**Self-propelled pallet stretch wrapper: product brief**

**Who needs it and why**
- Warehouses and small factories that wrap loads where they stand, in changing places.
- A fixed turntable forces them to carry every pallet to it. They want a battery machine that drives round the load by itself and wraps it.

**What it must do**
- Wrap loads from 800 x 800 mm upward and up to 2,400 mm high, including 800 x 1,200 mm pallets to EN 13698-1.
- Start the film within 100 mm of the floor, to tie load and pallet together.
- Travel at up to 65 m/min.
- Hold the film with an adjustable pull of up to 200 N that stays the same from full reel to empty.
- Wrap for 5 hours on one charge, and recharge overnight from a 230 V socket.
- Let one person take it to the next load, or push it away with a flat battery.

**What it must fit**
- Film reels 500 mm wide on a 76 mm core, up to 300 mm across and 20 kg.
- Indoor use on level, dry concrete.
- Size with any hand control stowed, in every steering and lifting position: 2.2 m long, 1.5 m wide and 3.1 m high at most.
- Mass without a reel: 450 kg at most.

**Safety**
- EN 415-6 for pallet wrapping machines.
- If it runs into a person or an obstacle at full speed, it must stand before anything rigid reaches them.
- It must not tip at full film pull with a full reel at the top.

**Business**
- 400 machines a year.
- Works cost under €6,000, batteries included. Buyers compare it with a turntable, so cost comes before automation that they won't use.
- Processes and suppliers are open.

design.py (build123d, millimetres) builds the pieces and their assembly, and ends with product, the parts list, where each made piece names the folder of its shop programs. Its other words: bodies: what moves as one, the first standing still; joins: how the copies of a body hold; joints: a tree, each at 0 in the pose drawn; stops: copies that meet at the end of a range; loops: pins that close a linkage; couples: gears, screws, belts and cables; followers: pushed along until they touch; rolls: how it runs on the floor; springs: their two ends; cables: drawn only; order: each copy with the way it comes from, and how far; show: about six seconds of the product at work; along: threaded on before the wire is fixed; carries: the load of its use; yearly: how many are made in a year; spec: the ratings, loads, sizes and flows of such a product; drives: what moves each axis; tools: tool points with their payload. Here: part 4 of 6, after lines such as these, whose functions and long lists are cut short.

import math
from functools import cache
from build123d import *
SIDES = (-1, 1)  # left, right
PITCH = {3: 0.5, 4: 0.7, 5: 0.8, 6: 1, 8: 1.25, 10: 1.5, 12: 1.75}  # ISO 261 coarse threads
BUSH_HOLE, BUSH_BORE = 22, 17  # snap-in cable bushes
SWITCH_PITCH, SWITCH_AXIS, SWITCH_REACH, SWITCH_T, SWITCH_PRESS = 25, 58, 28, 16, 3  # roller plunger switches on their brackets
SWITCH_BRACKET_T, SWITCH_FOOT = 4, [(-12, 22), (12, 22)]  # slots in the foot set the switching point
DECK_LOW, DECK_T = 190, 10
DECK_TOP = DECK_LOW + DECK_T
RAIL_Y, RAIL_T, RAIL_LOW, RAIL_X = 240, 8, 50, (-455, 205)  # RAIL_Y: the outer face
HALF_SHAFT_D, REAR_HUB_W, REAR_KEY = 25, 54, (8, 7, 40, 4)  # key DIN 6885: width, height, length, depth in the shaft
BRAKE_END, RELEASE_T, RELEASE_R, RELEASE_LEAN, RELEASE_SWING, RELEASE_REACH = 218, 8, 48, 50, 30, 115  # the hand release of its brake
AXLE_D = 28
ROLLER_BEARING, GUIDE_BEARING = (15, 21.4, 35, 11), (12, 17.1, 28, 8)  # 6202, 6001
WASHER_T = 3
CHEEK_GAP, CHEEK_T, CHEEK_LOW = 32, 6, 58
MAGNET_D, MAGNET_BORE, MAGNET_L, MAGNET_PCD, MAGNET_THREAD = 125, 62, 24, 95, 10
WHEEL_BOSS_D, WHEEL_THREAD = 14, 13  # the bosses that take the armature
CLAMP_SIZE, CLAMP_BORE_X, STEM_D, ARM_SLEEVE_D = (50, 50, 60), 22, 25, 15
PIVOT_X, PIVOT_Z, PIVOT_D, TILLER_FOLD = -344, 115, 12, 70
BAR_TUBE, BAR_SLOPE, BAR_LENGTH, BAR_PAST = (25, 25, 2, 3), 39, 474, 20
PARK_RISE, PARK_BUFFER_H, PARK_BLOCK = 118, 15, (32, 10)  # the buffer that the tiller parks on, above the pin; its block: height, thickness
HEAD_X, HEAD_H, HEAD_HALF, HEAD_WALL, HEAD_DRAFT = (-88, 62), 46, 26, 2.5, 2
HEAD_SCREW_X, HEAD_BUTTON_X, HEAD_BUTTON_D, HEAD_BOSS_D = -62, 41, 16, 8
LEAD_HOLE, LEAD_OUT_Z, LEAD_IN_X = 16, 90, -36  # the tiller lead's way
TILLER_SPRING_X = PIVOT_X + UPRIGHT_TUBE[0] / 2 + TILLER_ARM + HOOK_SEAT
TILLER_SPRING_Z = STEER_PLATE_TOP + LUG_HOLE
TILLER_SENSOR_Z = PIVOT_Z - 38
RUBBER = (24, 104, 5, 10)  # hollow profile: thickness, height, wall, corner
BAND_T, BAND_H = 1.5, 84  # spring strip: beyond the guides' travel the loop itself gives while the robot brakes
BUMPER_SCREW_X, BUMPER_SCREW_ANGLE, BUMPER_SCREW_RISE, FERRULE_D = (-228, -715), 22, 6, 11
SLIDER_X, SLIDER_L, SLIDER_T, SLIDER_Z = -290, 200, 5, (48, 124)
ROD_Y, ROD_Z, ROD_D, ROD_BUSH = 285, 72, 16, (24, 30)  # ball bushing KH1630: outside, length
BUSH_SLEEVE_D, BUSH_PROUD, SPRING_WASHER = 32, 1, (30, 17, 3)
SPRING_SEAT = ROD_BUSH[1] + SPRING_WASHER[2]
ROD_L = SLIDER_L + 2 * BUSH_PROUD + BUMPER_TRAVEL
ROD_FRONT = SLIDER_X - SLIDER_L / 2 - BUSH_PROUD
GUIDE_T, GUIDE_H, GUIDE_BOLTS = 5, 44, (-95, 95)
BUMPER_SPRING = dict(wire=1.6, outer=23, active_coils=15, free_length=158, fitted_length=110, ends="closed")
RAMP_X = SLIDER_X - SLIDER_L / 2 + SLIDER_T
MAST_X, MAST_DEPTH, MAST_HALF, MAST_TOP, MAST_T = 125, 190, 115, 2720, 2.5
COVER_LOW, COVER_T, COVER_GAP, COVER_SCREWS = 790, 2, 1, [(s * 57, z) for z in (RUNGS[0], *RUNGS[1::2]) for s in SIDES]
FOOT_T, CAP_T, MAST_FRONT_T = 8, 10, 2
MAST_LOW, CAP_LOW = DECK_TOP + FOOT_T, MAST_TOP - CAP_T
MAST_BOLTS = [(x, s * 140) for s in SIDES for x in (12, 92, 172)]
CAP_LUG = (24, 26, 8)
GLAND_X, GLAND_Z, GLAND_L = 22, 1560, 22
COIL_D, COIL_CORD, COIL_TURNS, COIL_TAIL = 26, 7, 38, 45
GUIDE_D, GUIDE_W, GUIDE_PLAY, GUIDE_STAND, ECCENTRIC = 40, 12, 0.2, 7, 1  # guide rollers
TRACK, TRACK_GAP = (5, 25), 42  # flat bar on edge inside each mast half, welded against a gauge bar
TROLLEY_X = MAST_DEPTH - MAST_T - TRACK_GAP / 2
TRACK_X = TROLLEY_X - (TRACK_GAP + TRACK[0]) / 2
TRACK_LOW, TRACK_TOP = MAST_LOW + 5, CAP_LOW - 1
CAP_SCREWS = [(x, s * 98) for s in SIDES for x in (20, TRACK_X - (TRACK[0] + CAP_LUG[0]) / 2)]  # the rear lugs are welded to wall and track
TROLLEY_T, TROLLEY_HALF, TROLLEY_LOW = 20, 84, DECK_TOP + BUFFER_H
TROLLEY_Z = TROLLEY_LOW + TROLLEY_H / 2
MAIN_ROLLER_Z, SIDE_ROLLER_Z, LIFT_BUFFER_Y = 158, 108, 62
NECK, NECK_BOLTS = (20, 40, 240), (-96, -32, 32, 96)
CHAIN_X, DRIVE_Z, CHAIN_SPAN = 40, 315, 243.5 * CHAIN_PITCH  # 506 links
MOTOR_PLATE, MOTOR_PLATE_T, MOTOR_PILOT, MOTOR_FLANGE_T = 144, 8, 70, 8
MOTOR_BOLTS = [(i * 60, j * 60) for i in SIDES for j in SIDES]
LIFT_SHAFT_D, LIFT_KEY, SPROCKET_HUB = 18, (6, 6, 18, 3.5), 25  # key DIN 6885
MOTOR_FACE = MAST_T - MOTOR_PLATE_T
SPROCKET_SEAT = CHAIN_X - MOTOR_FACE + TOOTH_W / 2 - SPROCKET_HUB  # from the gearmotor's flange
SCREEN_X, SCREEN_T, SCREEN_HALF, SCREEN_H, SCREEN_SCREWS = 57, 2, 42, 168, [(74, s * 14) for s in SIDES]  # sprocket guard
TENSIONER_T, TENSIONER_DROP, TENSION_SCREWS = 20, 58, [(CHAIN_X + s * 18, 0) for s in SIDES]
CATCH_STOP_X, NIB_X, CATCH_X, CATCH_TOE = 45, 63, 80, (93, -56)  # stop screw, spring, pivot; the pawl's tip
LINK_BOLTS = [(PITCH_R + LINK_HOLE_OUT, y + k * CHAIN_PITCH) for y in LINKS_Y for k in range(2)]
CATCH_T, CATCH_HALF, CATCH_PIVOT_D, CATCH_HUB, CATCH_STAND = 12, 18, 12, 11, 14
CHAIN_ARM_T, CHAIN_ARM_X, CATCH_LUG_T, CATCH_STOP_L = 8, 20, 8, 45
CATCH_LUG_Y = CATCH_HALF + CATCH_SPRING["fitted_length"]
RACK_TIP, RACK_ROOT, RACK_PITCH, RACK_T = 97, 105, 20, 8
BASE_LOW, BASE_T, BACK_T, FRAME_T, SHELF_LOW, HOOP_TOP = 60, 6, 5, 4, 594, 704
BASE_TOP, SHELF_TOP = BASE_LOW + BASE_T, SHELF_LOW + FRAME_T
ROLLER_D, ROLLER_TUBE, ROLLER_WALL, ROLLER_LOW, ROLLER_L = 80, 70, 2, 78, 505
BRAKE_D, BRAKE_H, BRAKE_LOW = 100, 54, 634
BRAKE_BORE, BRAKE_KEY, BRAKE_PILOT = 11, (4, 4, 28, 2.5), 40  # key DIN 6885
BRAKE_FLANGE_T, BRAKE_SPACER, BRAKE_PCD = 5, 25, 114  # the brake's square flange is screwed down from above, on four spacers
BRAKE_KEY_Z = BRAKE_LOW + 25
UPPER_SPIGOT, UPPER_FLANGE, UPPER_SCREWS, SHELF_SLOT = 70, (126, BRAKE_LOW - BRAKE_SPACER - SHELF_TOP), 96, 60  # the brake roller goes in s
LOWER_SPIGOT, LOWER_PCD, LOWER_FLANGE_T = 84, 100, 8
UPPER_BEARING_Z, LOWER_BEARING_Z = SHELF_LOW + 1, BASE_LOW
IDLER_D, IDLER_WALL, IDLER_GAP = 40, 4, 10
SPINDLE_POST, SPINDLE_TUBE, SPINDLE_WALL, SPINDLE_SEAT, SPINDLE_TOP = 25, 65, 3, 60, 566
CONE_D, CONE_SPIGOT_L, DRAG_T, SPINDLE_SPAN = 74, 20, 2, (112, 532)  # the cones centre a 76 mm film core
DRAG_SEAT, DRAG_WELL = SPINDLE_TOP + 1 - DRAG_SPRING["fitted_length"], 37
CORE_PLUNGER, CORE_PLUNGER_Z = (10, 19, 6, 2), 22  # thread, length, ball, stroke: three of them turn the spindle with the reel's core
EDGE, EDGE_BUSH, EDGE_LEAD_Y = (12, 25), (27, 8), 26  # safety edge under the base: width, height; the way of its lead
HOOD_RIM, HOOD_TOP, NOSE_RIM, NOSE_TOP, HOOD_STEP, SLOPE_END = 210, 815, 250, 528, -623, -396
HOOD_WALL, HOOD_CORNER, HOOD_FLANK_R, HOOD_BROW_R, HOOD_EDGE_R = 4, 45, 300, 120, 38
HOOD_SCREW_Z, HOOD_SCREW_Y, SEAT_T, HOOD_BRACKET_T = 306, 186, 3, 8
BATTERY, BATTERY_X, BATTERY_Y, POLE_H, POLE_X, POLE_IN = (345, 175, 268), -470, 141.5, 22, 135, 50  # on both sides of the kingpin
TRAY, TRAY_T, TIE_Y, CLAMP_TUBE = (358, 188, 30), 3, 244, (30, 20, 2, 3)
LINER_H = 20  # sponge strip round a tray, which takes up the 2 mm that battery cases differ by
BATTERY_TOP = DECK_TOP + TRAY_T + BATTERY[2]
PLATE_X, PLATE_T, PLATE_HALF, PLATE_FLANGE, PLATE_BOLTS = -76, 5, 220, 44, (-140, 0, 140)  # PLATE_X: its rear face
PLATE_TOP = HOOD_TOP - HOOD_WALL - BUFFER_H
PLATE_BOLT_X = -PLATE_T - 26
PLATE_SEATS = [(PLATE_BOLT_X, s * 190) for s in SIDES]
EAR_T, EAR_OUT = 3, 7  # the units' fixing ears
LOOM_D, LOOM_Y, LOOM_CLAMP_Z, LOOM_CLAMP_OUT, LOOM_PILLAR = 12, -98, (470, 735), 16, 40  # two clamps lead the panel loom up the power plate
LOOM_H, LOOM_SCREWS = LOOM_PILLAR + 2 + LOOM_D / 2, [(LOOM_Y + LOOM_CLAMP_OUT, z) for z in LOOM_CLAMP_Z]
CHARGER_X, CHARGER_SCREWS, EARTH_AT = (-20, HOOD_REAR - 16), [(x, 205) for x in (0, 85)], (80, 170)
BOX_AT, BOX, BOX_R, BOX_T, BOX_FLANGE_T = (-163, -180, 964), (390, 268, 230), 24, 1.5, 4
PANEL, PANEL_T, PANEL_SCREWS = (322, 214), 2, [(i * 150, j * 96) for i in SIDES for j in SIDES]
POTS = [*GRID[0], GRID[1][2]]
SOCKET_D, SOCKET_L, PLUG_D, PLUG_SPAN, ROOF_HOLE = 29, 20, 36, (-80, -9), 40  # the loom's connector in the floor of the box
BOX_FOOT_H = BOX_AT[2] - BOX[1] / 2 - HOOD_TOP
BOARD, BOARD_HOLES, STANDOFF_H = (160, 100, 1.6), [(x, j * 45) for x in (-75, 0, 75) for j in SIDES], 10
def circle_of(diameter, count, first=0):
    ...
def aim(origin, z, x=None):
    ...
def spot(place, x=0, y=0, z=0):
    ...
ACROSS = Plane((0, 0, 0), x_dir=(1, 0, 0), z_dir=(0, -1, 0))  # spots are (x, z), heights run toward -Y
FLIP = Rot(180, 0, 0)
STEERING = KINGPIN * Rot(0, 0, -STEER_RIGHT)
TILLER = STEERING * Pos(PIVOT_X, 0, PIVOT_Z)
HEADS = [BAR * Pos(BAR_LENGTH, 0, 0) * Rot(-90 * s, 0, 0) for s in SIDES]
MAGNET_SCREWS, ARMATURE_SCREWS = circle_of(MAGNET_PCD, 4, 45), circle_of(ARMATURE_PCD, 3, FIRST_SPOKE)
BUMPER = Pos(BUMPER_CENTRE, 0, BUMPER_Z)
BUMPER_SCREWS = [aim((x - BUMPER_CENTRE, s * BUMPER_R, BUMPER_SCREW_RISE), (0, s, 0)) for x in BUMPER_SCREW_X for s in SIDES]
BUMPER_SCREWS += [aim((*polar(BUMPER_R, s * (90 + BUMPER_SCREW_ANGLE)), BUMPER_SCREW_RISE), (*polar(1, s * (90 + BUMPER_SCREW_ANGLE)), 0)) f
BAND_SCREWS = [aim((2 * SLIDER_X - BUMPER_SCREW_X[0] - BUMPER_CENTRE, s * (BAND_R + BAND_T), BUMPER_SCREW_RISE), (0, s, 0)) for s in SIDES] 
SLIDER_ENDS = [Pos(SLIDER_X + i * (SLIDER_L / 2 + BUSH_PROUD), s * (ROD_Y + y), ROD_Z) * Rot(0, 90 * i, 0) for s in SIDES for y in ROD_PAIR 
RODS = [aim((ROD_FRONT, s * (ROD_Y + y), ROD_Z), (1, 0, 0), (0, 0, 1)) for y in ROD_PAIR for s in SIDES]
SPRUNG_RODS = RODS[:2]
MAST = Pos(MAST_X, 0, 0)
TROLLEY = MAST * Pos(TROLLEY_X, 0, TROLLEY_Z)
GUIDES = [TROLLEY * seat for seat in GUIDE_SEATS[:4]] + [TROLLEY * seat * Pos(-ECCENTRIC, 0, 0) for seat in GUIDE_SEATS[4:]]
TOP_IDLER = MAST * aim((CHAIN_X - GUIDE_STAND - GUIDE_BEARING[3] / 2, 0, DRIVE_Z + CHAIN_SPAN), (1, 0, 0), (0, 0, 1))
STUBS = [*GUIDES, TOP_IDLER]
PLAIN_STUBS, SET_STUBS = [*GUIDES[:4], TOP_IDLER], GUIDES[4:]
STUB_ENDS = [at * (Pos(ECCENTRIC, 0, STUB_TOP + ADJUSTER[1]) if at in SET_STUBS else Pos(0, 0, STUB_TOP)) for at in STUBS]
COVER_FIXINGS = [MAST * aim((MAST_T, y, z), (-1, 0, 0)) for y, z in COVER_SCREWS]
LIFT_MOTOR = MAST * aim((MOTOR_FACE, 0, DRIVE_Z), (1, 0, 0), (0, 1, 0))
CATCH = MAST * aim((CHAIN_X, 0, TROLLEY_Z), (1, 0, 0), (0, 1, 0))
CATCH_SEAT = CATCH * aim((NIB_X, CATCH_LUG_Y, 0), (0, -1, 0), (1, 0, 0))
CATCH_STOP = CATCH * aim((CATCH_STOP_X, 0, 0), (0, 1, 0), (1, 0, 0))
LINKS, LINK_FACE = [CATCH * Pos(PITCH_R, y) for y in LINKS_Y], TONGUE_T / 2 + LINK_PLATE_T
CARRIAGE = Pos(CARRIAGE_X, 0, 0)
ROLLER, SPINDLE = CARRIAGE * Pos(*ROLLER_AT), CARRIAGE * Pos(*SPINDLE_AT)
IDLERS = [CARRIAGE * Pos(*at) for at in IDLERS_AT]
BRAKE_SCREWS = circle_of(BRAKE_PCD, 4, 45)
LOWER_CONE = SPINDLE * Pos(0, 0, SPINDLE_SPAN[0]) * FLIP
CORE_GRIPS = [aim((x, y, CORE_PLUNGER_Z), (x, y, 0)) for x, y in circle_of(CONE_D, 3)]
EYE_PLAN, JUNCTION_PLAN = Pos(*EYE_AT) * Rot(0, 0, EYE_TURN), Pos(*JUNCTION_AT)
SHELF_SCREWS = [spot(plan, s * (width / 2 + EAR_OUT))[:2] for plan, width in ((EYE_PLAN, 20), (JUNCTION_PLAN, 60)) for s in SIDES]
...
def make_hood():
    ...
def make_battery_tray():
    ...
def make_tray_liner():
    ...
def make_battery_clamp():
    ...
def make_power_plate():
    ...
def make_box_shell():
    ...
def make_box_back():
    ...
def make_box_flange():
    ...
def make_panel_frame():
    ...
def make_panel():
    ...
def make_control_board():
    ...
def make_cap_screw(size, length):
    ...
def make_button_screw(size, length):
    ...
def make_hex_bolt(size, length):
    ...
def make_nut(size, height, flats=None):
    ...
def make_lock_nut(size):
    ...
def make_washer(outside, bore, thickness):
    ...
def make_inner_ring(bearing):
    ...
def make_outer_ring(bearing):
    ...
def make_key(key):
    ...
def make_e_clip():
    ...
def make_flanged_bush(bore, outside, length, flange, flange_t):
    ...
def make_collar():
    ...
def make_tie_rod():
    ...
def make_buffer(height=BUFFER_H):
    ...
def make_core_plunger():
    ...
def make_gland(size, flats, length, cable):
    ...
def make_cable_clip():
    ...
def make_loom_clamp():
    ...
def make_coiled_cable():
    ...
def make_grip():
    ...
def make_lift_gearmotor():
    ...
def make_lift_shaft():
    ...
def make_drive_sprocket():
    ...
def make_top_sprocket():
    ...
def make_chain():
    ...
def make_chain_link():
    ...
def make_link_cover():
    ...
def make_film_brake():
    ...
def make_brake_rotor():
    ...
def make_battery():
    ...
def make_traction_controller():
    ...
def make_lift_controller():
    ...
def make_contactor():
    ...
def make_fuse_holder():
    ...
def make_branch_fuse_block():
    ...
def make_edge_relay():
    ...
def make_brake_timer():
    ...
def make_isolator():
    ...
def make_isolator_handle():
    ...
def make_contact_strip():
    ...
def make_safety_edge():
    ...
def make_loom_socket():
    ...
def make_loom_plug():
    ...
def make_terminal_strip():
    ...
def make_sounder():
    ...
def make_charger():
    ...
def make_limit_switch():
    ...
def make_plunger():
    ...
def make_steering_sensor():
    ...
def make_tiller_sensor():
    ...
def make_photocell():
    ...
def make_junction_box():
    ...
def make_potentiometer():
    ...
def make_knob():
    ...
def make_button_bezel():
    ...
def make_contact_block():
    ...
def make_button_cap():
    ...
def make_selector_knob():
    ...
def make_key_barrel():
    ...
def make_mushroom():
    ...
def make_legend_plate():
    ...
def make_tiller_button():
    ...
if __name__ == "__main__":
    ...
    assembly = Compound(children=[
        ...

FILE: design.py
        HEADS[0] * Pos(HEAD_SCREW_X, 0, 1 - BAR_TUBE[0] / 2) * make_head_boss(),  # Head boss-1
        TILLER * ACROSS.location * Pos(0, 0, (1 - CHEEK_GAP) / 2) * make_tiller_sleeve(),  # Tiller sleeve-1
        *[at * make_flanged_bush(LEAD_HOLE - 3, LEAD_HOLE, 3, LEAD_HOLE + 3, 1.2) for at in TILLER_BUSHES],  # Tiller grommet
        *[at * make_head_shell() for at in HEADS],  # Head shell
        *[at * Pos(HEAD_SCREW_X, 0, BAR_TUBE[0] / 2 + HEAD_WALL) * make_cap_screw(4, 10) for at in HEADS],  # Head screw
        *[at * Pos(HEAD_BUTTON_X, 0, HEAD_HALF) * make_tiller_button() for at in HEADS],  # Tiller button
        *[at * make_grip() for at in HEADS],  # Grip
        TILLER * aim((0, -CHEEK_GAP / 2 - CHEEK_T, 0), (0, 1, 0)) * make_tiller_pin(),  # Tiller pin-1
        TILLER * aim((0, CHEEK_GAP / 2 + CHEEK_T + 0.52, 0), (0, 1, 0), (0, 0, -1)) * make_e_clip(),  # Tiller pin clip-1
        STEERING * aim((TILLER_SPRING_X, 0, TILLER_SPRING_Z), (1, 0, 0), (0, 1, 0)) * make_tiller_spring(),  # Tiller spring-1
        STEERING * aim((PIVOT_X, CHEEK_GAP / 2 + CHEEK_T, TILLER_SENSOR_Z), (0, 1, 0)) * make_tiller_sensor(),  # Tiller sensor-1
        BUMPER * make_bumper_band(),  # Bumper band-1
        BUMPER * make_bumper_rubber(),  # Bumper rubber-1
        BUMPER * make_contact_strip(),  # Bumper contact strip-1
        *[BUMPER * at * Pos(0, 0, -RUBBER[0]) * make_washer(FERRULE_D, 8.4, RUBBER[0]) for at in BUMPER_SCREWS],  # Bumper ferrule
        *[BUMPER * at * make_button_screw(8, 45) for at in BUMPER_SCREWS[:2]],  # Slider screw
        *[BUMPER * at * make_button_screw(8, 40) for at in BUMPER_SCREWS[2:]],  # Bumper screw
        *[BUMPER * at * make_button_screw(8, 16) for at in BAND_SCREWS],  # Band screw
        *[BUMPER * at * Pos(0, 0, -BAND_T - SLIDER_T) * FLIP * make_lock_nut(8) for at in BAND_SCREWS],  # Band nut
        *[BUMPER * at * Pos(0, 0, -RUBBER[0] - BAND_T - under) * FLIP * make_lock_nut(8) for at, under in zip(BUMPER_SCREWS, (SLIDER_T, SLIDER_T, 0, 0, 0.06, 0.06))],  # Bumper nut
        *[Pos(SLIDER_X, s * ROD_Y, ROD_Z) * Rot(0, 0, 90 - 90 * s) * make_bumper_slider() for s in SIDES],  # Bumper slider
        *[at * Pos(0, 0, -ROD_BUSH[1]) * make_slider_sleeve() for at in SLIDER_ENDS],  # Slider sleeve
        *[Pos(RAMP_X, s * (RAIL_Y + SWITCH_AXIS), 0) * ACROSS.location * make_bumper_cam() for s in SIDES],  # Bumper cam
        *[at * Pos(0, 0, -ROD_BUSH[1]) * make_washer(ROD_BUSH[0], ROD_D + 0.06, ROD_BUSH[1]) for at in SLIDER_ENDS],  # Slider bush
        *[Pos(ROD_FRONT + ROD_L / 2, s * ROD_Y, ROD_Z) * Rot(0, 0, 90 - 90 * s) * make_bumper_bracket() for s in SIDES],  # Bumper bracket
        *[aim((ROD_FRONT + ROD_L / 2 + x, s * (RAIL_Y + GUIDE_T), ROD_Z), (0, s, 0)) * make_cap_screw(8, 16) for s in SIDES for x in GUIDE_BOLTS],  # Bumper bracket screw
        *[at * make_bumper_rod() for at in RODS],  # Bumper rod
        *[at * end * make_cap_screw(8, 16) for end in (Pos(0, 0, -GUIDE_T) * FLIP, Pos(0, 0, ROD_L + GUIDE_T)) for at in RODS],  # Bumper rod screw
        *[at * Pos(0, 0, ROD_BUSH[1]) * make_washer(*SPRING_WASHER) for at in SPRUNG_RODS],  # Bumper washer
        *[at * Pos(0, 0, SPRING_SEAT) * make_bumper_spring() for at in SPRUNG_RODS],  # Bumper spring
        *[at * Pos(0, 0, SPRING_SEAT + BUMPER_SPRING["fitted_length"]) * make_collar() for at in SPRUNG_RODS],  # Spring collar
        MAST * Pos(0, 0, DECK_TOP) * make_mast_foot(),  # Mast foot-1
        MAST * Pos(0, 0, MAST_LOW) * make_left_mast_half(),  # Left mast half-1
        MAST * Pos(0, 0, MAST_LOW) * make_right_mast_half(),  # Right mast half-1
        MAST * Pos(MAST_T, 0, MAST_LOW) * Plane.YZ.location * make_mast_front(),  # Mast front-1
        *[at * Pos(0, 0, -MAST_FRONT_T) * FLIP * make_flanged_bush(6, 8.7, 0.9, 11, 4) for at in COVER_FIXINGS],  # Cover nut
        MAST * Pos(MAST_T - COVER_T, 0, COVER_LOW) * Plane.YZ.location * make_mast_cover(),  # Mast cover-1
        *[at * Pos(0, 0, COVER_T) * make_button_screw(6, 10) for at in COVER_FIXINGS],  # Cover screw
        *[MAST * Pos(TRACK_X, s * (MAST_HALF - MAST_T - TRACK[1] / 2), (TRACK_LOW + TRACK_TOP) / 2) * make_mast_track() for s in SIDES],  # Mast track
        LIFT_MOTOR * make_motor_plate(),  # Motor plate-1
        *[MAST * Pos(x, y, CAP_LOW - CAP_LUG[2]) * Rot(0, 0, 180 * (y < 0)) * make_cap_lug() for x, y in CAP_SCREWS],  # Cap lug
        MAST * Pos(0, 0, CAP_LOW) * make_mast_cap(),  # Mast cap-1
        *[MAST * Pos(x, y, MAST_TOP) * make_button_screw(6, 16) for x, y in CAP_SCREWS],  # Cap screw
        *[MAST * Pos(x, y, MAST_LOW) * make_hex_bolt(12, 35) for x, y in MAST_BOLTS],  # Mast bolt
        *[MAST * Pos(x, y, DECK_LOW) * FLIP * make_lock_nut(12) for x, y in MAST_BOLTS],  # Mast nut
        MAST * Pos(0, 0, DECK_TOP) * make_sprocket_guard(),  # Sprocket guard-1
        *[MAST * Pos(x, y, DECK_TOP + SCREEN_T) * make_cap_screw(4, 8) for x, y in SCREEN_SCREWS],  # Sprocket guard screw
        *[MAST * Pos(TROLLEY_X, s * LIFT_BUFFER_Y, 0) * end * make_buffer() for end in (Pos(0, 0, DECK_TOP), Pos(0, 0, CAP_LOW) * FLIP) for s in SIDES],  # Lift buffer
        LIFT_MOTOR * make_lift_gearmotor(),  # Lift gearmotor-1
        *[LIFT_MOTOR * Pos(x, y, -MOTOR_FLANGE_T) * FLIP * make_cap_screw(8, 16) for x, y in MOTOR_BOLTS],  # Gearmotor screw, thread lock
        LIFT_MOTOR * make_lift_shaft(),  # Lift output shaft-1
        LIFT_MOTOR * Pos(LIFT_SHAFT_D / 2 - LIFT_KEY[3], 0, SPROCKET_SEAT + SPROCKET_HUB / 2) * make_key(LIFT_KEY),  # Sprocket key-1
        LIFT_MOTOR * Pos(0, 0, CHAIN_X - MOTOR_FACE) * make_drive_sprocket(),  # Drive sprocket-1
        LIFT_MOTOR * Pos(0, 0, SPROCKET_SEAT + SPROCKET_HUB) * make_washer(AXLE_D, 8.4, WASHER_T),  # Sprocket washer-1
        LIFT_MOTOR * Pos(0, 0, SPROCKET_SEAT + SPROCKET_HUB + WASHER_T) * make_button_screw(8, 16),  # Sprocket screw, thread lock-1
        LIFT_MOTOR * Pos(0, 0, CHAIN_X - MOTOR_FACE) * make_chain(),  # Lift chain-1
        *[at * make_chain_link() for at in LINKS],  # Chain attachment link
        *[at * make_link_cover() for at in LINKS],  # Link cover
        *[CATCH * Pos(x, y, -LINK_FACE) * FLIP * make_cap_screw(3, 16) for x, y in LINK_BOLTS],  # Link screw
        *[CATCH * Pos(x, y, LINK_FACE) * Rot(0, 0, 90) * make_lock_nut(3) for x, y in LINK_BOLTS],  # Link nut
        TOP_IDLER * Pos(0, 0, GUIDE_STAND + GUIDE_BEARING[3] / 2) * make_top_sprocket(),  # Top sprocket-1
        Pos(*spot(TOP_IDLER)) * make_chain_tensioner(),  # Chain tensioner-1
        *[MAST * Pos(x, y, MAST_TOP) * make_button_screw(8, 40) for x, y in TENSION_SCREWS],  # Tension screw
        *[MAST * Pos(x, y, CAP_LOW) * FLIP * make_nut(8, 6.8) for x, y in TENSION_SCREWS],  # Tension lock nut
        TROLLEY * make_trolley(),  # Trolley-1
        TROLLEY * Pos((TROLLEY_T + NECK[0]) / 2, 0, 0) * make_trolley_neck(),  # Trolley neck-1
        CATCH * make_chain_arm(),  # Chain arm-1
        CATCH_SEAT * Pos(0, 0, -CATCH_LUG_T) * make_catch_lug(),  # Catch lug-1
        CATCH_STOP * Pos(0, 0, CATCH_HALF + CATCH_STOP_L) * make_hex_bolt(8, CATCH_STOP_L),  # Catch stop screw-1
        CATCH_STOP * Pos(0, 0, CATCH_LUG_Y + CATCH_LUG_T) * make_nut(8, 6.8),  # Catch stop nut-1
        CATCH_SEAT * make_cap_screw(8, 10),  # Catch seat screw-1
        CATCH_SEAT * make_catch_spring(),  # Catch spring-1
        CATCH * Pos(CATCH_X, 0) * make_catch_pivot(),  # Catch pivot-1
        CATCH * Pos(CATCH_X, 0, -CATCH_T / 2 - 0.3) * FLIP * make_washer(16, 8.4, 1.6),  # Catch washer-1
        CATCH * Pos(CATCH_X, 0, -CATCH_T / 2 - 0.3 - 1.6) * FLIP * make_cap_screw(8, 30),  # Catch pivot screw-1
        CATCH * make_catch_lever(),  # Catch lever-1
        CATCH * Pos(0, CATCH_TOE[1] - RACK_PITCH) * make_catch_rack(),  # Catch rack-1
        *[at * make_guide_bush() for at in PLAIN_STUBS],  # Guide bush
        *[at * make_eccentric_bush() for at in SET_STUBS],  # Eccentric bush
        *[at * make_guide_spacer() for at in SET_STUBS],  # Guide spacer
        *[at * Pos(0, 0, GUIDE_STAND) * make_inner_ring(GUIDE_BEARING) for at in STUBS],  # Guide bearing inner
        *[at * Pos(0, 0, GUIDE_STAND) * make_outer_ring(GUIDE_BEARING) for at in STUBS],  # Guide bearing outer
        *[at * Pos(0, 0, GUIDE_STAND) * make_guide_roller() for at in GUIDES],  # Guide roller
        *[at * make_washer(16, 8.4, WASHER_T) for at in STUB_ENDS],  # Guide washer
        *[at * Pos(0, 0, WASHER_T) * make_cap_screw(8, 30) for at in (*STUB_ENDS[:4], STUB_ENDS[-1])],  # Guide screw, thread lock
        *[at * Pos(0, 0, WASHER_T) * make_cap_screw(8, 40) for at in STUB_ENDS[4:8]],  # Eccentric screw, thread lock
        *[at * make_switch_bracket() for at in BRACKETS],  # Switch bracket
        *[at * Pos(x, y, SWITCH_BRACKET_T) * make_cap_screw(4, 10) for at in BRACKETS for x, y in SWITCH_FOOT],  # Switch bracket screw
        *[at * make_limit_switch() for at in SWITCHES],  # Limit switch
        *[at * Pos(0, 0, -pressed) * Rot(0, 0, turn) * make_plunger() for at, pressed, turn in zip(SWITCHES, PRESSED, HEAD_TURNS)],  # Switch plunger
        STEERING_SENSOR * make_steering_sensor(),  # Steering sensor-1
        *[at * Pos(*spot(pose, s * SWITCH_PITCH / 2, 0, -SWITCH_REACH)) * ACROSS.location * Pos(0, 0, SWITCH_T / 2) * make_cap_screw(4, 20) for at, pose in zip(BRACKETS, SWITCH_POSES) for s in SIDES],  # Switch screw
        CARRIAGE * Pos(0, 0, BASE_LOW) * make_carriage_base(),  # Carriage base-1
        CARRIAGE * Pos(0, 0, BASE_LOW - EDGE[1]) * make_safety_edge(),  # Carriage safety edge-1
        CARRIAGE * Plane.YZ.location * make_carriage_back(),  # Carriage back-1
        CARRIAGE * make_carriage_hoop(),  # Carriage hoop-1
        CARRIAGE * Pos(0, 0, SHELF_LOW) * make_carriage_shelf(),  # Carriage shelf-1
        *[CARRIAGE * Plane.YZ.location * Pos(0, TROLLEY_Z + z, BACK_T) * make_hex_bolt(10, 20) for z in NECK_BOLTS],  # Carriage bolt, thread lock
        ROLLER * Pos(0, 0, UPPER_BEARING_Z) * make_upper_bearing_housing(),  # Upper bearing housing-1
        ROLLER * Pos(0, 0, BASE_LOW) * make_lower_bearing_housing(),  # Lower bearing housing-1
        *[ROLLER * Pos(x, y, BASE_LOW - LOWER_FLANGE_T) * FLIP * make_cap_screw(5, 16) for x, y in circle_of(LOWER_PCD, 3)],  # Lower housing screw
        ROLLER * Pos(0, 0, BRAKE_LOW) * make_film_brake(),  # Film brake-1
        ROLLER * Pos(0, 0, BRAKE_LOW) * make_brake_rotor(),  # Film brake rotor-1
        *[ROLLER * Pos(x, y, BRAKE_LOW - BRAKE_SPACER) * make_washer(10, 5.3, BRAKE_SPACER) for x, y in BRAKE_SCREWS],  # Brake spacer
        *[ROLLER * Pos(x, y, BRAKE_LOW + BRAKE_FLANGE_T) * make_cap_screw(5, 40) for x, y in BRAKE_SCREWS],  # Brake screw
        *[ROLLER * Pos(x, y, SHELF_LOW) * FLIP * make_cap_screw(5, 12) for x, y in circle_of(UPPER_SCREWS, 3, 90)],  # Upper housing screw
        ROLLER * Pos(0, 0, ROLLER_LOW) * make_roller_shaft(),  # Roller shaft-1
        ROLLER * Pos(BRAKE_BORE / 2 - BRAKE_KEY[3], 0, BRAKE_KEY_Z) * make_key(BRAKE_KEY),  # Brake key-1
        *[ROLLER * end * make_roller_disc() for end in (Pos(0, 0, ROLLER_LOW), Pos(0, 0, ROLLER_LOW + ROLLER_L) * FLIP)],  # Roller disc
        ROLLER * Pos(0, 0, ROLLER_LOW) * make_roller_tube(),  # Roller tube-1
        ROLLER * Pos(0, 0, ROLLER_LOW) * make_roller_cover(),  # Roller cover-1
        *[at * make_inner_ring(ROLLER_BEARING) for at in ROLLER_BEARINGS],  # Roller bearing inner
        *[at * make_outer_ring(ROLLER_BEARING) for at in ROLLER_BEARINGS],  # Roller bearing outer
        *[at * Pos(0, 0, BASE_TOP + IDLER_GAP) * make_idler_tube() for at in IDLERS],  # Idler tube
        *[at * Pos(0, 0, BASE_TOP) * make_idler_shaft() for at in IDLERS],  # Idler shaft
        *[at * Pos(0, 0, z) * make_idler_spacer() for at in IDLERS for z in (BASE_TOP, SHELF_LOW - IDLER_GAP)],  # Idler spacer
        *[at * end * make_cap_screw(8, 16) for end in (Pos(0, 0, BASE_LOW) * FLIP, Pos(0, 0, SHELF_TOP)) for at in IDLERS],  # Idler screw, thread lock
        SPINDLE * Pos(0, 0, BASE_TOP) * make_spindle_post(),  # Spindle post-1
        SPINDLE * Pos(0, 0, BASE_LOW) * FLIP * make_hex_bolt(12, 25),  # Spindle bolt, thread lock-1
        SPINDLE * Pos(0, 0, BASE_TOP) * make_washer(50, SPINDLE_POST + 0.3, DRAG_T),  # Drag washer-1
        LOWER_CONE * make_lower_cone(),  # Lower cone-1
        *[LOWER_CONE * at * make_core_plunger() for at in CORE_GRIPS],  # Core plunger
        SPINDLE * Pos(0, 0, SPINDLE_SPAN[0]) * make_spindle_tube(),  # Spindle tube-1
        SPINDLE * Pos(0, 0, SPINDLE_SPAN[1]) * make_upper_cone(),  # Upper cone-1
        *[SPINDLE * aim((SPINDLE_TUBE / 2, 0, z - s * CONE_SPIGOT_L / 2), (1, 0, 0)) * make_button_screw(4, 12) for s, z in zip(SIDES, SPINDLE_SPAN)],  # Cone screw
        SPINDLE * Pos(0, 0, DRAG_SEAT - DRAG_T) * make_washer(DRAG_WELL - 1, SPINDLE_POST + 0.3, DRAG_T),  # Upper drag washer-1
        SPINDLE * Pos(0, 0, DRAG_SEAT) * make_drag_spring(),  # Drag spring-1

        SPINDLE * Pos(0, 0, SPINDLE_TOP + 1) * make_washer(40, 8.4, WASHER_T),  # Spindle washer-1
        SPINDLE * Pos(0, 0, SPINDLE_TOP + 1 + WASHER_T) * make_button_screw(8, 16),  # Spindle screw, thread lock-1
        CARRIAGE * Pos(0, 0, SHELF_TOP) * EYE_PLAN * make_photocell(),  # Photocell-1
        CARRIAGE * Pos(0, 0, SHELF_TOP) * JUNCTION_PLAN * make_junction_box(),  # Junction box-1
        *[CARRIAGE * Pos(x, y, SHELF_TOP + EAR_T) * make_cap_screw(4, 8) for x, y in SHELF_SCREWS],  # Shelf screw
        *[at * make_gland(12, 15, GLAND_L, COIL_CORD) for at in GLANDS],  # Cable gland
        COIL * make_coiled_cable(),  # Coiled cable-1
        GLANDS[0] * Pos(0, 0, -MAST_T) * FLIP * make_nut(12, 4.5, 17),  # Gland nut-1
        Location() * make_hood(),  # Hood-1
        *[at * Pos(0, 0, -HOOD_WALL - SEAT_T) * make_washer(30, 8.2, SEAT_T) for at in HOOD_SCREWS],  # Hood seat
        *[at * make_washer(24, 8.4, 2) for at in HOOD_SCREWS],  # Hood washer
        *[at * Pos(0, 0, 2) * make_button_screw(8, 20) for at in HOOD_SCREWS],  # Hood screw
        *[Pos(PLATE_X + x, y, PLATE_TOP) * make_buffer() for x, y in PLATE_SEATS],  # Hood buffer
        *[Pos(PLATE_X + x, y, PLATE_TOP - PLATE_T) * FLIP * make_nut(8, 4) for x, y in PLATE_SEATS],  # Hood buffer nut
        *[Pos(BATTERY_X, s * BATTERY_Y, DECK_TOP) * make_battery_tray() for s in SIDES],  # Battery tray
        *[Pos(BATTERY_X, s * BATTERY_Y, DECK_TOP + TRAY[2] - LINER_H) * make_tray_liner() for s in SIDES],  # Tray liner
        *[at * make_battery() for at in BATTERIES],  # Battery
        Pos(BATTERY_X, 0, BATTERY_TOP + CLAMP_TUBE[1] / 2) * Rot(0, 0, 90) * make_battery_clamp(),  # Battery clamp-1
        *[Pos(BATTERY_X, s * TIE_Y, DECK_LOW + 315) * make_tie_rod() for s in SIDES],  # Tie rod
        *[Pos(BATTERY_X, s * TIE_Y, DECK_TOP) * make_nut(8, 6.8) for s in SIDES],  # Tie rod nut
        *[Pos(BATTERY_X, s * TIE_Y, BATTERY_TOP + CLAMP_TUBE[1]) * make_lock_nut(8) for s in SIDES],  # Battery clamp nut
        Pos(PLATE_X, 0, 0) * make_power_plate(),  # Power plate-1
        *[Pos(PLATE_X + PLATE_BOLT_X, y, DECK_TOP + PLATE_T) * make_cap_screw(8, 16) for y in PLATE_BOLTS],  # Power plate screw
        UNIT["traction"] * make_traction_controller(),  # Traction controller-1
        UNIT["lift"] * make_lift_controller(),  # Lift controller-1
        UNIT["contactor"] * make_contactor(),  # Main contactor-1
        UNIT["fuse"] * make_fuse_holder(),  # Fuse holder-1
        UNIT["branches"] * make_branch_fuse_block(),  # Branch fuse block-1
        UNIT["relay"] * make_edge_relay(),  # Edge relay-1
        UNIT["timer"] * make_brake_timer(),  # Brake timer-1
        UNIT["terminals"] * make_terminal_strip(),  # Terminal strip-1
        UNIT["sounder"] * make_sounder(),  # Sounder-1
        *[POWER * Pos(y, z, EAR_T) * make_cap_screw(4, 8) for y, z in UNIT_SCREWS],  # Unit screw
        *[POWER * Pos(y, z) * make_washer(15, 6.4, LOOM_PILLAR) for y, z in LOOM_SCREWS],  # Loom pillar
        *[POWER * Pos(y, z, LOOM_PILLAR) * make_loom_clamp() for y, z in LOOM_SCREWS],  # Loom clamp
        *[POWER * Pos(y, z, LOOM_PILLAR + 1.6) * make_cap_screw(6, 55) for y, z in LOOM_SCREWS],  # Loom clamp screw
        *[POWER * Pos(y, z, -PLATE_T) * FLIP * make_lock_nut(6) for y, z in LOOM_SCREWS],  # Loom clamp nut
        Pos(0, 0, DECK_TOP) * make_charger(),  # Charger-1
        *[Pos(x, y, DECK_TOP + EAR_T) * make_cap_screw(4, 8) for x, y in CHARGER_SCREWS],  # Charger screw
        ISOLATOR_PLAN * make_isolator(),  # Battery isolator-1
        ISOLATOR_PLAN * ISOLATOR_FACE * make_isolator_handle(),  # Isolator handle-1
        *[Pos(x, y, DECK_TOP + EAR_T) * make_cap_screw(4, 8) for x, y in ISOLATOR_SCREWS],  # Isolator screw
        Pos(*EARTH_AT, DECK_TOP) * make_washer(10, 5.3, 1),  # Earth lug-1
        Pos(*EARTH_AT, DECK_TOP + 1) * make_cap_screw(5, 8),  # Earth screw-1
        *[at * make_cable_clip() for at in CLIPS],  # Cable clip
        *[at * make_flanged_bush(BUSH_BORE, BUSH_HOLE, 7, BUSH_HOLE + 5, 2) for at in BUSHES],  # Cable bush
        CONSOLE * make_box_shell(),  # Box shell-1
        CONSOLE * Pos(0, 0, -BOX[2]) * make_box_back(),  # Box back-1
        CONSOLE * Pos(0, 0, -BOX_FLANGE_T) * make_box_flange(),  # Box flange-1
        *[Pos(x, y, HOOD_TOP + BOX_FOOT_H + BOX_T) * make_flanged_bush(6, 8.7, 0.9, 11, 4) for x, y in ROOF_SCREWS],  # Box nut
        LOOM_SOCKET * make_loom_socket(),  # Loom socket-1
        LOOM_SOCKET * Pos(0, 0, -BOX_T) * FLIP * make_nut(SOCKET_D, 5, 34),  # Loom socket nut-1
        LOOM_SOCKET * make_loom_plug(),  # Loom plug-1
        *[Pos(x, y, HOOD_TOP) * make_washer(30, 6.5, BOX_FOOT_H) for x, y in ROOF_SCREWS],  # Box foot
        *[Pos(x, y, HOOD_TOP - HOOD_WALL) * FLIP * make_washer(30, 6.4, WASHER_T) for x, y in ROOF_SCREWS],  # Box washer
        *[Pos(x, y, HOOD_TOP - HOOD_WALL - WASHER_T) * FLIP * make_cap_screw(6, 30) for x, y in ROOF_SCREWS],  # Box screw
        *[CONSOLE * Pos(x, y, -BOX[2]) * make_washer(4.2, 3, STANDOFF_H) for x, y in BOARD_HOLES],  # Board standoff
        PCB * make_control_board(),  # Control board-1
        *[PCB * Pos(x, y, BOARD[2]) * make_cap_screw(3, 6) for x, y in BOARD_HOLES],  # Board screw
        CONSOLE * make_panel_frame(),  # Panel frame-1
        CONSOLE * make_panel(),  # Panel-1
        *[FACE * Pos(x, y) * make_button_screw(4, 8) for x, y in PANEL_SCREWS],  # Panel screw
        *[FACE * Pos(x, y) * make_potentiometer() for x, y in POTS],  # Potentiometer
        *[FACE * Pos(x, y) * make_nut(10, 5) for x, y in POTS],  # Potentiometer nut
        *[FACE * Pos(x, y) * make_knob() for x, y in POTS],  # Knob
        *[BUTTON[name] * make_button_bezel() for name in ("start", "stop", "reset")],  # Button bezel
        BUTTON["start"] * make_button_cap(),  # Start button-1
        BUTTON["stop"] * make_button_cap(),  # Stop button-1
        BUTTON["reset"] * make_button_cap(),  # Reset button-1
        BUTTON["mode"] * make_button_bezel(),  # Selector bezel-1
        BUTTON["mode"] * make_selector_knob(),  # Selector knob-1
        BUTTON["key"] * make_button_bezel(),  # Key switch bezel-1
        BUTTON["key"] * make_key_barrel(),  # Key switch barrel-1
        BUTTON["emergency"] * make_button_bezel(),  # Emergency stop bezel-1
        BUTTON["emergency"] * make_mushroom(),  # Emergency stop button-1
        BUTTON["emergency"] * make_legend_plate(),  # Emergency stop plate-1
        *[at * Pos(0, 0, -PANEL_T) * make_contact_block() for at in BUTTON.values()],  # Contact block
    ])


# The product

BLACK, ORANGE, PALE = "#1c1c1f paint", "#d9441a paint", "#d4d1cb paint"
TRANSAXLE = "transaxle: DC motor 24 V 400 W 1900 rpm, gearbox 21:1, 38 N m at the axle, differential, spring-applied brake 6 N m with varistor and hand release, EMC filter"
GEARMOTOR = "DC motor 24 V 150 W 2400 rpm with self-locking worm gearbox 80:1, 22 N m, EMC filter"
FILM_BRAKE = "electromagnetic powder brake 24 V 0.8 A, 8 N m, hollow shaft 11"
REAR_WHEEL, FRONT_WHEEL = "drive wheel 230 x 60, solid rubber on cast iron, bore 25 with keyway", "wheel 180 x 50, solid rubber on aluminium, seats 47, three M6 on a circle of 95 for a brake"
FEELER_WHEEL = "wheel 250 x 70, cushion tyre on a pressed steel rim, seats 47"
CHAIN = "roller chain ISO 606 06B-1, 503 links and one loose inner link"
CHAIN_LINK = "connecting link ISO 606 06B-1 with two pins, spring clip, and a wide straight two-hole lug on both plates"
BEARING_6206, END_WASHER, BUFFER = "sealed ball bearing 6206-2RS, 30 x 62 x 16", "shaft end washer 28 x 8.4 x 3", "rubber buffer 30 x 25 with M8 stud"
DAMPER, HARD_WASHER = "hydraulic damper 28 x 10, stroke 150, 275 closed, bushed eyes 12; 4 N s/mm inward, free outward, 3000 N", "hardened washer 16 x 8.4 x 3"
LIMIT_SWITCH = "roller plunger limit switch 1 NO + 1 NC with direct opening, 24 V 3 A"
INDEXING_PLUNGER, BATTERY_ISOLATOR = "indexing plunger M12 x 1.5 with rest position, pin 6, stroke 9", "battery isolator switch 24 V 100 A, two detents"
POTENTIOMETER, PUSH_BUTTON = "potentiometer 10k linear with knob", "push button 22 mm, spring return"
SELECTOR, KEY_SWITCH, EMERGENCY_STOP = "selector switch 22 mm, three detents", "key switch 22 mm, two detents", "emergency stop 22 mm, latching mushroom 40"

REAR, FRONT = ["left rear wheel", "right rear wheel"], ["left front wheel", "right front wheel"]
AXLES, ON_STUBS = ["steering", "steering", "feeler stem"], ["carriage"] * len(GUIDES) + ["frame"]
GUIDE_ROLLERS = [f"guide roller {k + 1}" for k in range(len(GUIDES))]
FILM_IDLERS = ["entry idler", "exit idler"]
PLUNGERS = ["release switch", "lower limit", "upper limit", "left bumper switch", "right bumper switch", "lock switch"]
KNOBS = ["bottom turns", "top turns", "carriage speed", "travel speed", "film tension"]


def made(material, finish):
    return {"material": material, "finish": finish}


def steel(finish):
    return made("mild steel S235", finish)


def turned_steel():
    return made("free-cutting steel 11SMnPb30", "zinc steel")


def bought(name, finish=None, grams=None, **more):
    return {key: value for key, value in dict(bought=name, finish=finish, grams=grams, **more).items() if value}


def thread(size, start, end, at=(0, 0), male=False, pitch=None):
    return {"male": male, "d": size, "pitch": pitch or PITCH[size], "from": [*at, start], "to": [*at, end]}


BEZEL_THREAD = [thread(22, 0, -20, male=True, pitch=1)]

# Piece: number, the body or bodies that share its copies in turn, and what it is
PIECES = {
    "Deck": (1, "frame", {**steel(BLACK), "threads": [thread(8, DECK_T, 0, (BATTERY_X, s * TIE_Y)) for s in SIDES]}),
    "Side rail": (2, "frame", steel(BLACK)),
    "Cross member": (1, "frame", steel(BLACK)),
    "Stop lug": (2, "frame", steel(BLACK)),
    "Counterweight": (2, "frame", steel(BLACK)),
    "Counterweight screw": (6, "frame", bought("ISO7380 M8x20")),
    "Spring anchor": (1, "frame", steel(BLACK)),
    "Damper lug": (1, "frame", steel(BLACK)),
    "Wheel arch": (2, "frame", steel(BLACK)),
    "Hood bracket": (3, "frame", steel(BLACK)),
    "Wheel guard": (2, "frame", steel(BLACK)),
    "Guard screw": (4, "frame", bought("ISO4762 M8x16")),
    "Transaxle": (1, "frame", bought(TRANSAXLE, "dark grey paint", 18000)),
    "Brake release lever": (1, "brake release", bought(TRANSAXLE, "zinc steel", 80, threads=[thread(8, RELEASE_T + 0.1, 0.1, (RELEASE_R, 0))])),
    "Brake release handle": (1, "brake release", bought("lever rod 12 x 115 with ball knob 25 and M8 stud", "blackened steel", 110, threads=[thread(8, 0, -RELEASE_T, male=True)])),
    "Transaxle bolt": (4, "frame", bought("ISO4017 M10x20")),
    "Half shaft": (2, REAR, bought(TRANSAXLE, "steel", 1200, threads=[thread(10, REAR_HUB_W - 1, REAR_HUB_W - 21)])),
    "Wheel key": (2, REAR, bought("parallel key DIN 6885 A 8x7x40", "steel", 17)),
    "Rear wheel": (2, REAR, bought(REAR_WHEEL, "#4a4340 paint", 3700, material="cast iron")),
    "Rear tyre": (2, REAR, bought(REAR_WHEEL, "black rubber", 1400, material="rubber NR")),
    "Hub washer": (2, REAR, bought("shaft end washer 40 x 10.5 x 4", "zinc steel", 36)),
    "Hub bolt, thread lock": (2, REAR, bought("ISO4017 M10x20")),
    "Steering housing": (1, "frame", turned_steel()),
    "Housing screw": (4, "frame", bought("ISO4762 M8x20")),
    "Kingpin bearing outer": (2, "frame", bought(BEARING_6206, "steel", 140)),
    "Kingpin bearing inner": (2, "steering", bought(BEARING_6206, "steel", 60)),
    "Kingpin": (1, "steering", made("structural steel S355", BLACK)),
    "Kingpin sleeve": (1, "steering", steel("zinc steel")),
    "Kingpin ring": (1, "steering", steel("zinc steel")),
    "Corner cam": (1, "steering", steel("zinc steel")),
    "Cam screw, thread lock": (2, "steering", bought("ISO4762 M6x16")),
    "Steering plate": (1, "steering", steel(BLACK)),
    "Steering post": (1, "steering", steel(BLACK)),
    "Spring bracket": (1, "steering", steel(BLACK)),
    "Drawbar cheek": (2, "steering", steel(BLACK)),
    "Front axle": (1, "steering", made("structural steel S355", BLACK)),
    "Stop bar": (1, "steering", steel(BLACK)),
    "Tiller stop block": (1, "steering", {**steel(BLACK), "threads": [thread(8, PARK_BLOCK[1], 0)]}),
    "Tiller buffer": (1, "steering", bought("rubber buffer 30 x 15 with M8 stud, 70 Shore A", "black rubber", 28, threads=[thread(8, 0, -10, male=True)])),
    "Indexing plunger": (1, "steering", bought(INDEXING_PLUNGER, "blackened steel", 18, threads=[thread(12, 0, -CHEEK_T, male=True, pitch=1.5)])),
    "Indexing pin": (1, "tiller hold-down", bought(INDEXING_PLUNGER, "blackened steel", 15)),
    "Spring lug": (1, "steering", steel(BLACK)),
    "Tiller spring arm": (1, "tiller", steel(BLACK)),
    "Steering stop": (2, "frame", bought(BUFFER, "black rubber", 35, threads=[thread(8, 0, -10, male=True)])),
    "Steering spring": (1, "frame", made("spring steel", "blackened steel")),
    "Spring eye bolt": (1, "frame", bought("eye bolt DIN 444 B M8x70", "zinc steel", 32, threads=[thread(8, 14, 70, male=True)])),
    "Eye bolt nut": (2, "frame", bought("ISO4032 M8")),
    "Steering damper": (1, "damper case", bought(DAMPER, "blackened steel", 480)),
    "Damper rod": (1, "damper rod", bought(DAMPER, "chrome", 170)),
    "Damper pivot": (2, ["steering", "frame"], turned_steel()),
    "Damper washer": (2, ["steering", "frame"], bought(HARD_WASHER, "blackened steel", 3.4)),
    "Damper screw, thread lock": (2, ["steering", "frame"], bought("ISO4762 M8x35")),
    "Carrier key": (2, "steering", bought("parallel key DIN 6885 A 8x7x25", "steel", 10)),
    "Brake carrier": (2, "steering", made("aluminium 6061-T6", BLACK)),
    "Carrier set screw, thread lock": (2, "steering", bought("ISO4026 M6x10")),
    "Front brake": (2, "steering", bought("electromagnetic single-face brake 125, power-applied, 40 N m, coil 12 V 25 W, grips in 45 ms, keyed socket", "blackened steel", 1250, threads=[thread(6, 0, MAGNET_THREAD, at) for at in MAGNET_SCREWS])),
    "Front brake screw, thread lock": (8, "steering", bought("ISO4762 M6x16")),
    "Front brake armature": (2, FRONT, bought("armature plate 125 with leaf spring, for a single-face brake", "blackened steel", 430)),
    "Armature screw, thread lock": (6, FRONT, bought("ISO7380 M6x12")),
    "Front wheel": (2, FRONT, bought(FRONT_WHEEL, "aluminium", 850, material="aluminium A380", threads=[thread(6, 0, WHEEL_THREAD, at) for at in ARMATURE_SCREWS])),
    "Front tyre": (2, FRONT, bought(FRONT_WHEEL, "black rubber", 620, material="rubber NR")),
    "Feeler wheel": (1, "feeler wheel", bought(FEELER_WHEEL, "grey paint", 950, material="steel DC01")),
    "Feeler tyre": (1, "feeler wheel", bought(FEELER_WHEEL, "black rubber", 1100, material="rubber NR")),
    "Wheel bearing outer": (6, [*FRONT, "feeler wheel"], bought("BEARING 6204", "blackened steel")),
    "Wheel bearing inner": (6, AXLES, bought("BEARING 6204")),
    "Wheel spacer": (3, AXLES, steel("zinc steel")),
    "Axle washer": (4, [*AXLES, "feeler stem"], bought(END_WASHER, "blackened steel", 13)),
    "Axle screw, thread lock": (4, [*AXLES, "feeler stem"], bought("ISO7380 M8x16", "blackened steel")),
    "Feeler arm": (1, "steering", steel(BLACK)),
    "Feeler arm sleeve": (3, "steering", steel(BLACK)),
    "Feeler arm screw": (3, "steering", bought("ISO4762 M8x40")),
    "Feeler clamp": (1, "steering", {**steel(BLACK), "threads": [{**thread(10, 0, 0), "from": [CLAMP_SIZE[0] - CLAMP_BORE_X, 0, 0], "to": [STEM_D / 2, 0, 0]}]}),
    "Feeler clamp screw": (1, "steering", bought("ISO4017 M10x25")),
    "Feeler lock nut": (1, "steering", bought("ISO4035 M10")),
    "Feeler stem": (1, "feeler stem", turned_steel()),
    "Tiller upright": (1, "tiller", steel(BLACK)),
    "Tiller bar": (1, "tiller", steel(BLACK)),
    "Crossbar": (1, "tiller", steel(BLACK)),
    "Head boss": (1, "tiller", steel(BLACK)),
    "Tiller sleeve": (1, "tiller", steel(BLACK)),
    "Tiller grommet": (2, "tiller", bought("push-in cable grommet 16 x 13", "black rubber", 1, material="rubber EPDM")),
    "Head shell": (2, "tiller", made("ABS", "black plastic")),
    "Head screw": (2, "tiller", bought("ISO4762 M4x10")),
    "Tiller button": (2, "tiller", bought("snap-in push button 16 mm, 2 NO, 24 V 2 A", "#2f6f62 plastic", 8)),
    "Grip": (2, "tiller", bought("handlebar grip 20 x 140", "black rubber", 50, material="rubber")),
    "Tiller pin": (1, "steering", turned_steel()),
    "Tiller pin clip": (1, "steering", bought("DIN6799 9")),
    "Tiller spring": (1, "steering", made("spring steel", "blackened steel")),
    "Tiller sensor": (1, "steering", bought("inductive proximity switch M8 x 1, PNP, 10 to 30 V", "steel", 20, threads=[thread(8, 0, -CHEEK_T - 2, male=True, pitch=1)])),
    "Bumper band": (1, "bumper", made("spring steel", BLACK)),
    "Bumper rubber": (1, "bumper", made("rubber EPDM", "black rubber")),
    "Bumper contact strip": (1, "bumper", bought("safety contact strip switch 12 x 19, 2.45 m, with 8k2 end resistor, 24 V 10 mA", "black rubber", 370, material="rubber EPDM")),
    "Bumper ferrule": (6, "bumper", bought("spacer sleeve 11 x 8.4 x 24", "zinc steel", 7)),
    "Slider screw": (2, "bumper", bought("ISO7380 M8x45", "zinc steel")),
    "Bumper screw": (4, "bumper", bought("ISO7380 M8x40", "zinc steel")),
    "Band screw": (2, "bumper", bought("ISO7380 M8x16")),
    "Band nut": (2, "bumper", bought("ISO7040 M8")),
    "Bumper nut": (6, "bumper", bought("ISO7040 M8")),
    "Bumper slider": (2, "bumper", steel(BLACK)),
    "Slider sleeve": (8, "bumper", steel(BLACK)),
    "Bumper cam": (2, "bumper", steel(BLACK)),
    "Slider bush": (8, "bumper", bought("sealed linear ball bushing KH1630, 16 x 24 x 30", "steel", 28)),
    "Bumper bracket": (2, "frame", steel(BLACK)),
    "Bumper bracket screw": (4, "frame", bought("ISO4762 M8x16")),
    "Bumper rod": (4, "frame", made("hardened shaft steel", "steel")),
    "Bumper rod screw": (8, "frame", bought("ISO4762 M8x16")),
    "Bumper washer": (2, "bumper", bought("plain washer 30 x 17 x 3", "zinc steel", 11)),
    "Bumper spring": (2, "frame", made("spring steel", "blackened steel")),
    "Spring collar": (2, "frame", bought("slit clamp collar 16 x 34 x 13 with its screw", "blackened steel", 65)),
    "Mast foot": (1, "frame", steel(ORANGE)),
    "Left mast half": (1, "frame", steel(ORANGE)),
    "Right mast half": (1, "frame", steel(ORANGE)),
    "Mast front": (1, "frame", steel(ORANGE)),
    "Cover nut": (8, "frame", bought("CLINCH M6")),
    "Mast cover": (1, "frame", made("aluminium 5052-H32", ORANGE)),
    "Cover screw": (8, "frame", bought("ISO7380 M6x10", "blackened steel")),
    "Mast track": (2, "frame", steel(ORANGE)),
    "Motor plate": (1, "frame", steel(ORANGE)),
    "Cap lug": (4, "frame", steel(ORANGE)),
    "Mast cap": (1, "frame", made("aluminium 6061-T6", ORANGE)),
    "Cap screw": (4, "frame", bought("ISO7380 M6x16")),
    "Mast bolt": (6, "frame", bought("ISO4017 M12x35")),
    "Mast nut": (6, "frame", bought("ISO7040 M12")),
    "Sprocket guard": (1, "frame", steel(BLACK)),
    "Sprocket guard screw": (2, "frame", bought("ISO4762 M4x8")),
    "Lift buffer": (4, "frame", bought(BUFFER, "black rubber", 35, threads=[thread(8, 0, -10, male=True)])),
    "Lift gearmotor": (1, "frame", bought(GEARMOTOR, "grey paint", 6500)),
    "Gearmotor screw, thread lock": (4, "frame", bought("ISO4762 M8x16")),
    "Lift output shaft": (1, "lift shaft", bought(GEARMOTOR, "steel", 380, threads=[thread(8, SPROCKET_SEAT + SPROCKET_HUB - 1, SPROCKET_SEAT + SPROCKET_HUB - 17)])),
    "Sprocket key": (1, "lift shaft", bought("parallel key DIN 6885 A 6x6x18", "steel", 5)),
    "Drive sprocket": (1, "lift shaft", bought("sprocket 06B-1, 19 teeth, hardened, bore 18 with keyway", "blackened steel", 340)),
    "Sprocket washer": (1, "lift shaft", bought(END_WASHER, "blackened steel", 13)),
    "Sprocket screw, thread lock": (1, "lift shaft", bought("ISO7380 M8x16")),
    "Lift chain": (1, "frame", bought(CHAIN, "blackened steel", 1950)),
    "Chain attachment link": (2, "chain catch", bought(CHAIN_LINK, "blackened steel", 2.4)),
    "Link cover": (2, "chain catch", bought(CHAIN_LINK, "blackened steel", 2.9)),
    "Link screw": (4, "chain catch", bought("ISO4762 M3x16")),  # in double shear: 55 MPa at the lift's peak
    "Link nut": (4, "chain catch", bought("ISO10511 M3")),
    "Top sprocket": (1, "top sprocket", bought("idler sprocket 06B-1, 19 teeth, hardened, seat 28", "blackened steel", 130)),
    "Chain tensioner": (1, "frame", steel("zinc steel")),
    "Tension screw": (2, "frame", bought("ISO7380 M8x40")),
    "Tension lock nut": (2, "frame", bought("ISO4032 M8")),
    "Trolley": (1, "carriage", steel(ORANGE)),
    "Trolley neck": (1, "carriage", steel(ORANGE)),
    "Chain arm": (1, "carriage", steel(ORANGE)),
    "Catch lug": (1, "carriage", {**steel(ORANGE), "threads": [thread(8, CATCH_LUG_T, 0, (x, 0)) for x in (0, CATCH_STOP_X - NIB_X)]}),
    "Catch stop screw": (1, "carriage", bought("ISO4017 M8x45")),
    "Catch stop nut": (1, "carriage", bought("ISO4032 M8")),
    "Catch seat screw": (1, "carriage", bought("ISO4762 M8x10")),
    "Catch spring": (1, "carriage", made("spring steel", "blackened steel")),
    "Catch pivot": (1, "carriage", turned_steel()),
    "Catch washer": (1, "carriage", bought("ISO7089 M8")),
    "Catch pivot screw": (1, "carriage", bought("ISO4762 M8x30")),
    "Catch lever": (1, "chain catch", made("structural steel S355", "zinc steel")),
    "Catch rack": (1, "frame", made("structural steel S355", ORANGE)),
    "Guide bush": (5, ON_STUBS[4:], turned_steel()),
    "Eccentric bush": (4, "carriage", turned_steel()),
    "Guide spacer": (4, "carriage", turned_steel()),
    "Guide bearing inner": (9, ON_STUBS, bought("BEARING 6001")),
    "Guide bearing outer": (9, [*GUIDE_ROLLERS, "top sprocket"], bought("BEARING 6001")),
    "Guide roller": (8, GUIDE_ROLLERS, made("PA6", "white plastic")),
    "Guide washer": (9, ON_STUBS, bought(HARD_WASHER, "blackened steel", 3.4)),
    "Guide screw, thread lock": (5, ON_STUBS[4:], bought("ISO4762 M8x30")),
    "Eccentric screw, thread lock": (4, "carriage", bought("ISO4762 M8x40")),
    "Switch bracket": (7, "frame", steel(BLACK)),
    "Switch bracket screw": (14, "frame", bought("ISO4762 M4x10")),
    "Limit switch": (6, "frame", bought(LIMIT_SWITCH, "black plastic", 70)),
    "Switch plunger": (6, PLUNGERS, bought(LIMIT_SWITCH, "steel", 12)),
    "Steering sensor": (1, "frame", bought("inductive distance sensor M12 in its clamp block, 0 to 6 mm gives 0 to 10 V, 24 V 10 mA", "steel", 45)),
    "Switch screw": (14, "frame", bought("ISO4762 M4x20")),
    "Carriage base": (1, "carriage", steel(ORANGE)),
    "Carriage safety edge": (1, "carriage", bought("self-adhesive safety edge switch 12 x 25, made up as a frame, with 8k2 end resistor, 24 V 10 mA", "black rubber", 250, material="rubber EPDM")),
    "Carriage back": (1, "carriage", steel(ORANGE)),
    "Carriage hoop": (1, "carriage", steel(ORANGE)),
    "Carriage shelf": (1, "carriage", steel(ORANGE)),
    "Carriage bolt, thread lock": (4, "carriage", bought("ISO4017 M10x20")),
    "Upper bearing housing": (1, "carriage", made("aluminium 6061-T6", ORANGE)),
    "Lower bearing housing": (1, "carriage", made("aluminium 6061-T6", ORANGE)),
    "Lower housing screw": (3, "carriage", bought("ISO4762 M5x16")),
    "Film brake": (1, "carriage", bought(FILM_BRAKE, "zinc steel", 2200)),
    "Film brake rotor": (1, "brake roller", bought(FILM_BRAKE, "steel", 130)),
    "Brake spacer": (4, "carriage", bought("spacer sleeve 10 x 5.3 x 25", "zinc steel", 11)),
    "Brake screw": (4, "carriage", bought("ISO4762 M5x40")),
    "Upper housing screw": (3, "carriage", bought("ISO4762 M5x12")),
    "Roller shaft": (1, "brake roller", made("structural steel S355", "blackened steel")),
    "Brake key": (1, "brake roller", bought("parallel key DIN 6885 A 4x4x28", "steel", 3)),
    "Roller disc": (2, "brake roller", steel("blackened steel")),
    "Roller tube": (1, "brake roller", steel("blackened steel")),
    "Roller cover": (1, "brake roller", made("rubber NBR", "dark grey rubber")),
    "Roller bearing inner": (6, ["brake roller", "carriage", "carriage"], bought("BEARING 6202")),
    "Roller bearing outer": (6, ["carriage", *FILM_IDLERS], bought("BEARING 6202")),
    "Idler tube": (2, FILM_IDLERS, made("aluminium 6061-T6", "aluminium")),
    "Idler shaft": (2, "carriage", made("aluminium 6061-T6", "aluminium")),
    "Idler spacer": (4, "carriage", made("aluminium 6061-T6", "aluminium")),
    "Idler screw, thread lock": (4, "carriage", bought("ISO4762 M8x16")),
    "Spindle post": (1, "carriage", made("aluminium 6061-T6", "aluminium")),
    "Spindle bolt, thread lock": (1, "carriage", bought("ISO4017 M12x25")),
    "Drag washer": (1, "carriage", bought("thrust washer 50 x 25.3 x 2", "bronze", 24, material="sintered bronze")),
    "Lower cone": (1, "reel spindle", made("acetal (POM)", "black plastic")),
    "Core plunger": (3, "reel spindle", bought("ball spring plunger M10 x 19 with thread lock, ball 6, stroke 2, 24 to 45 N", "blackened steel", 7, threads=[thread(CORE_PLUNGER[0], 0, -CORE_PLUNGER[1], male=True)])),
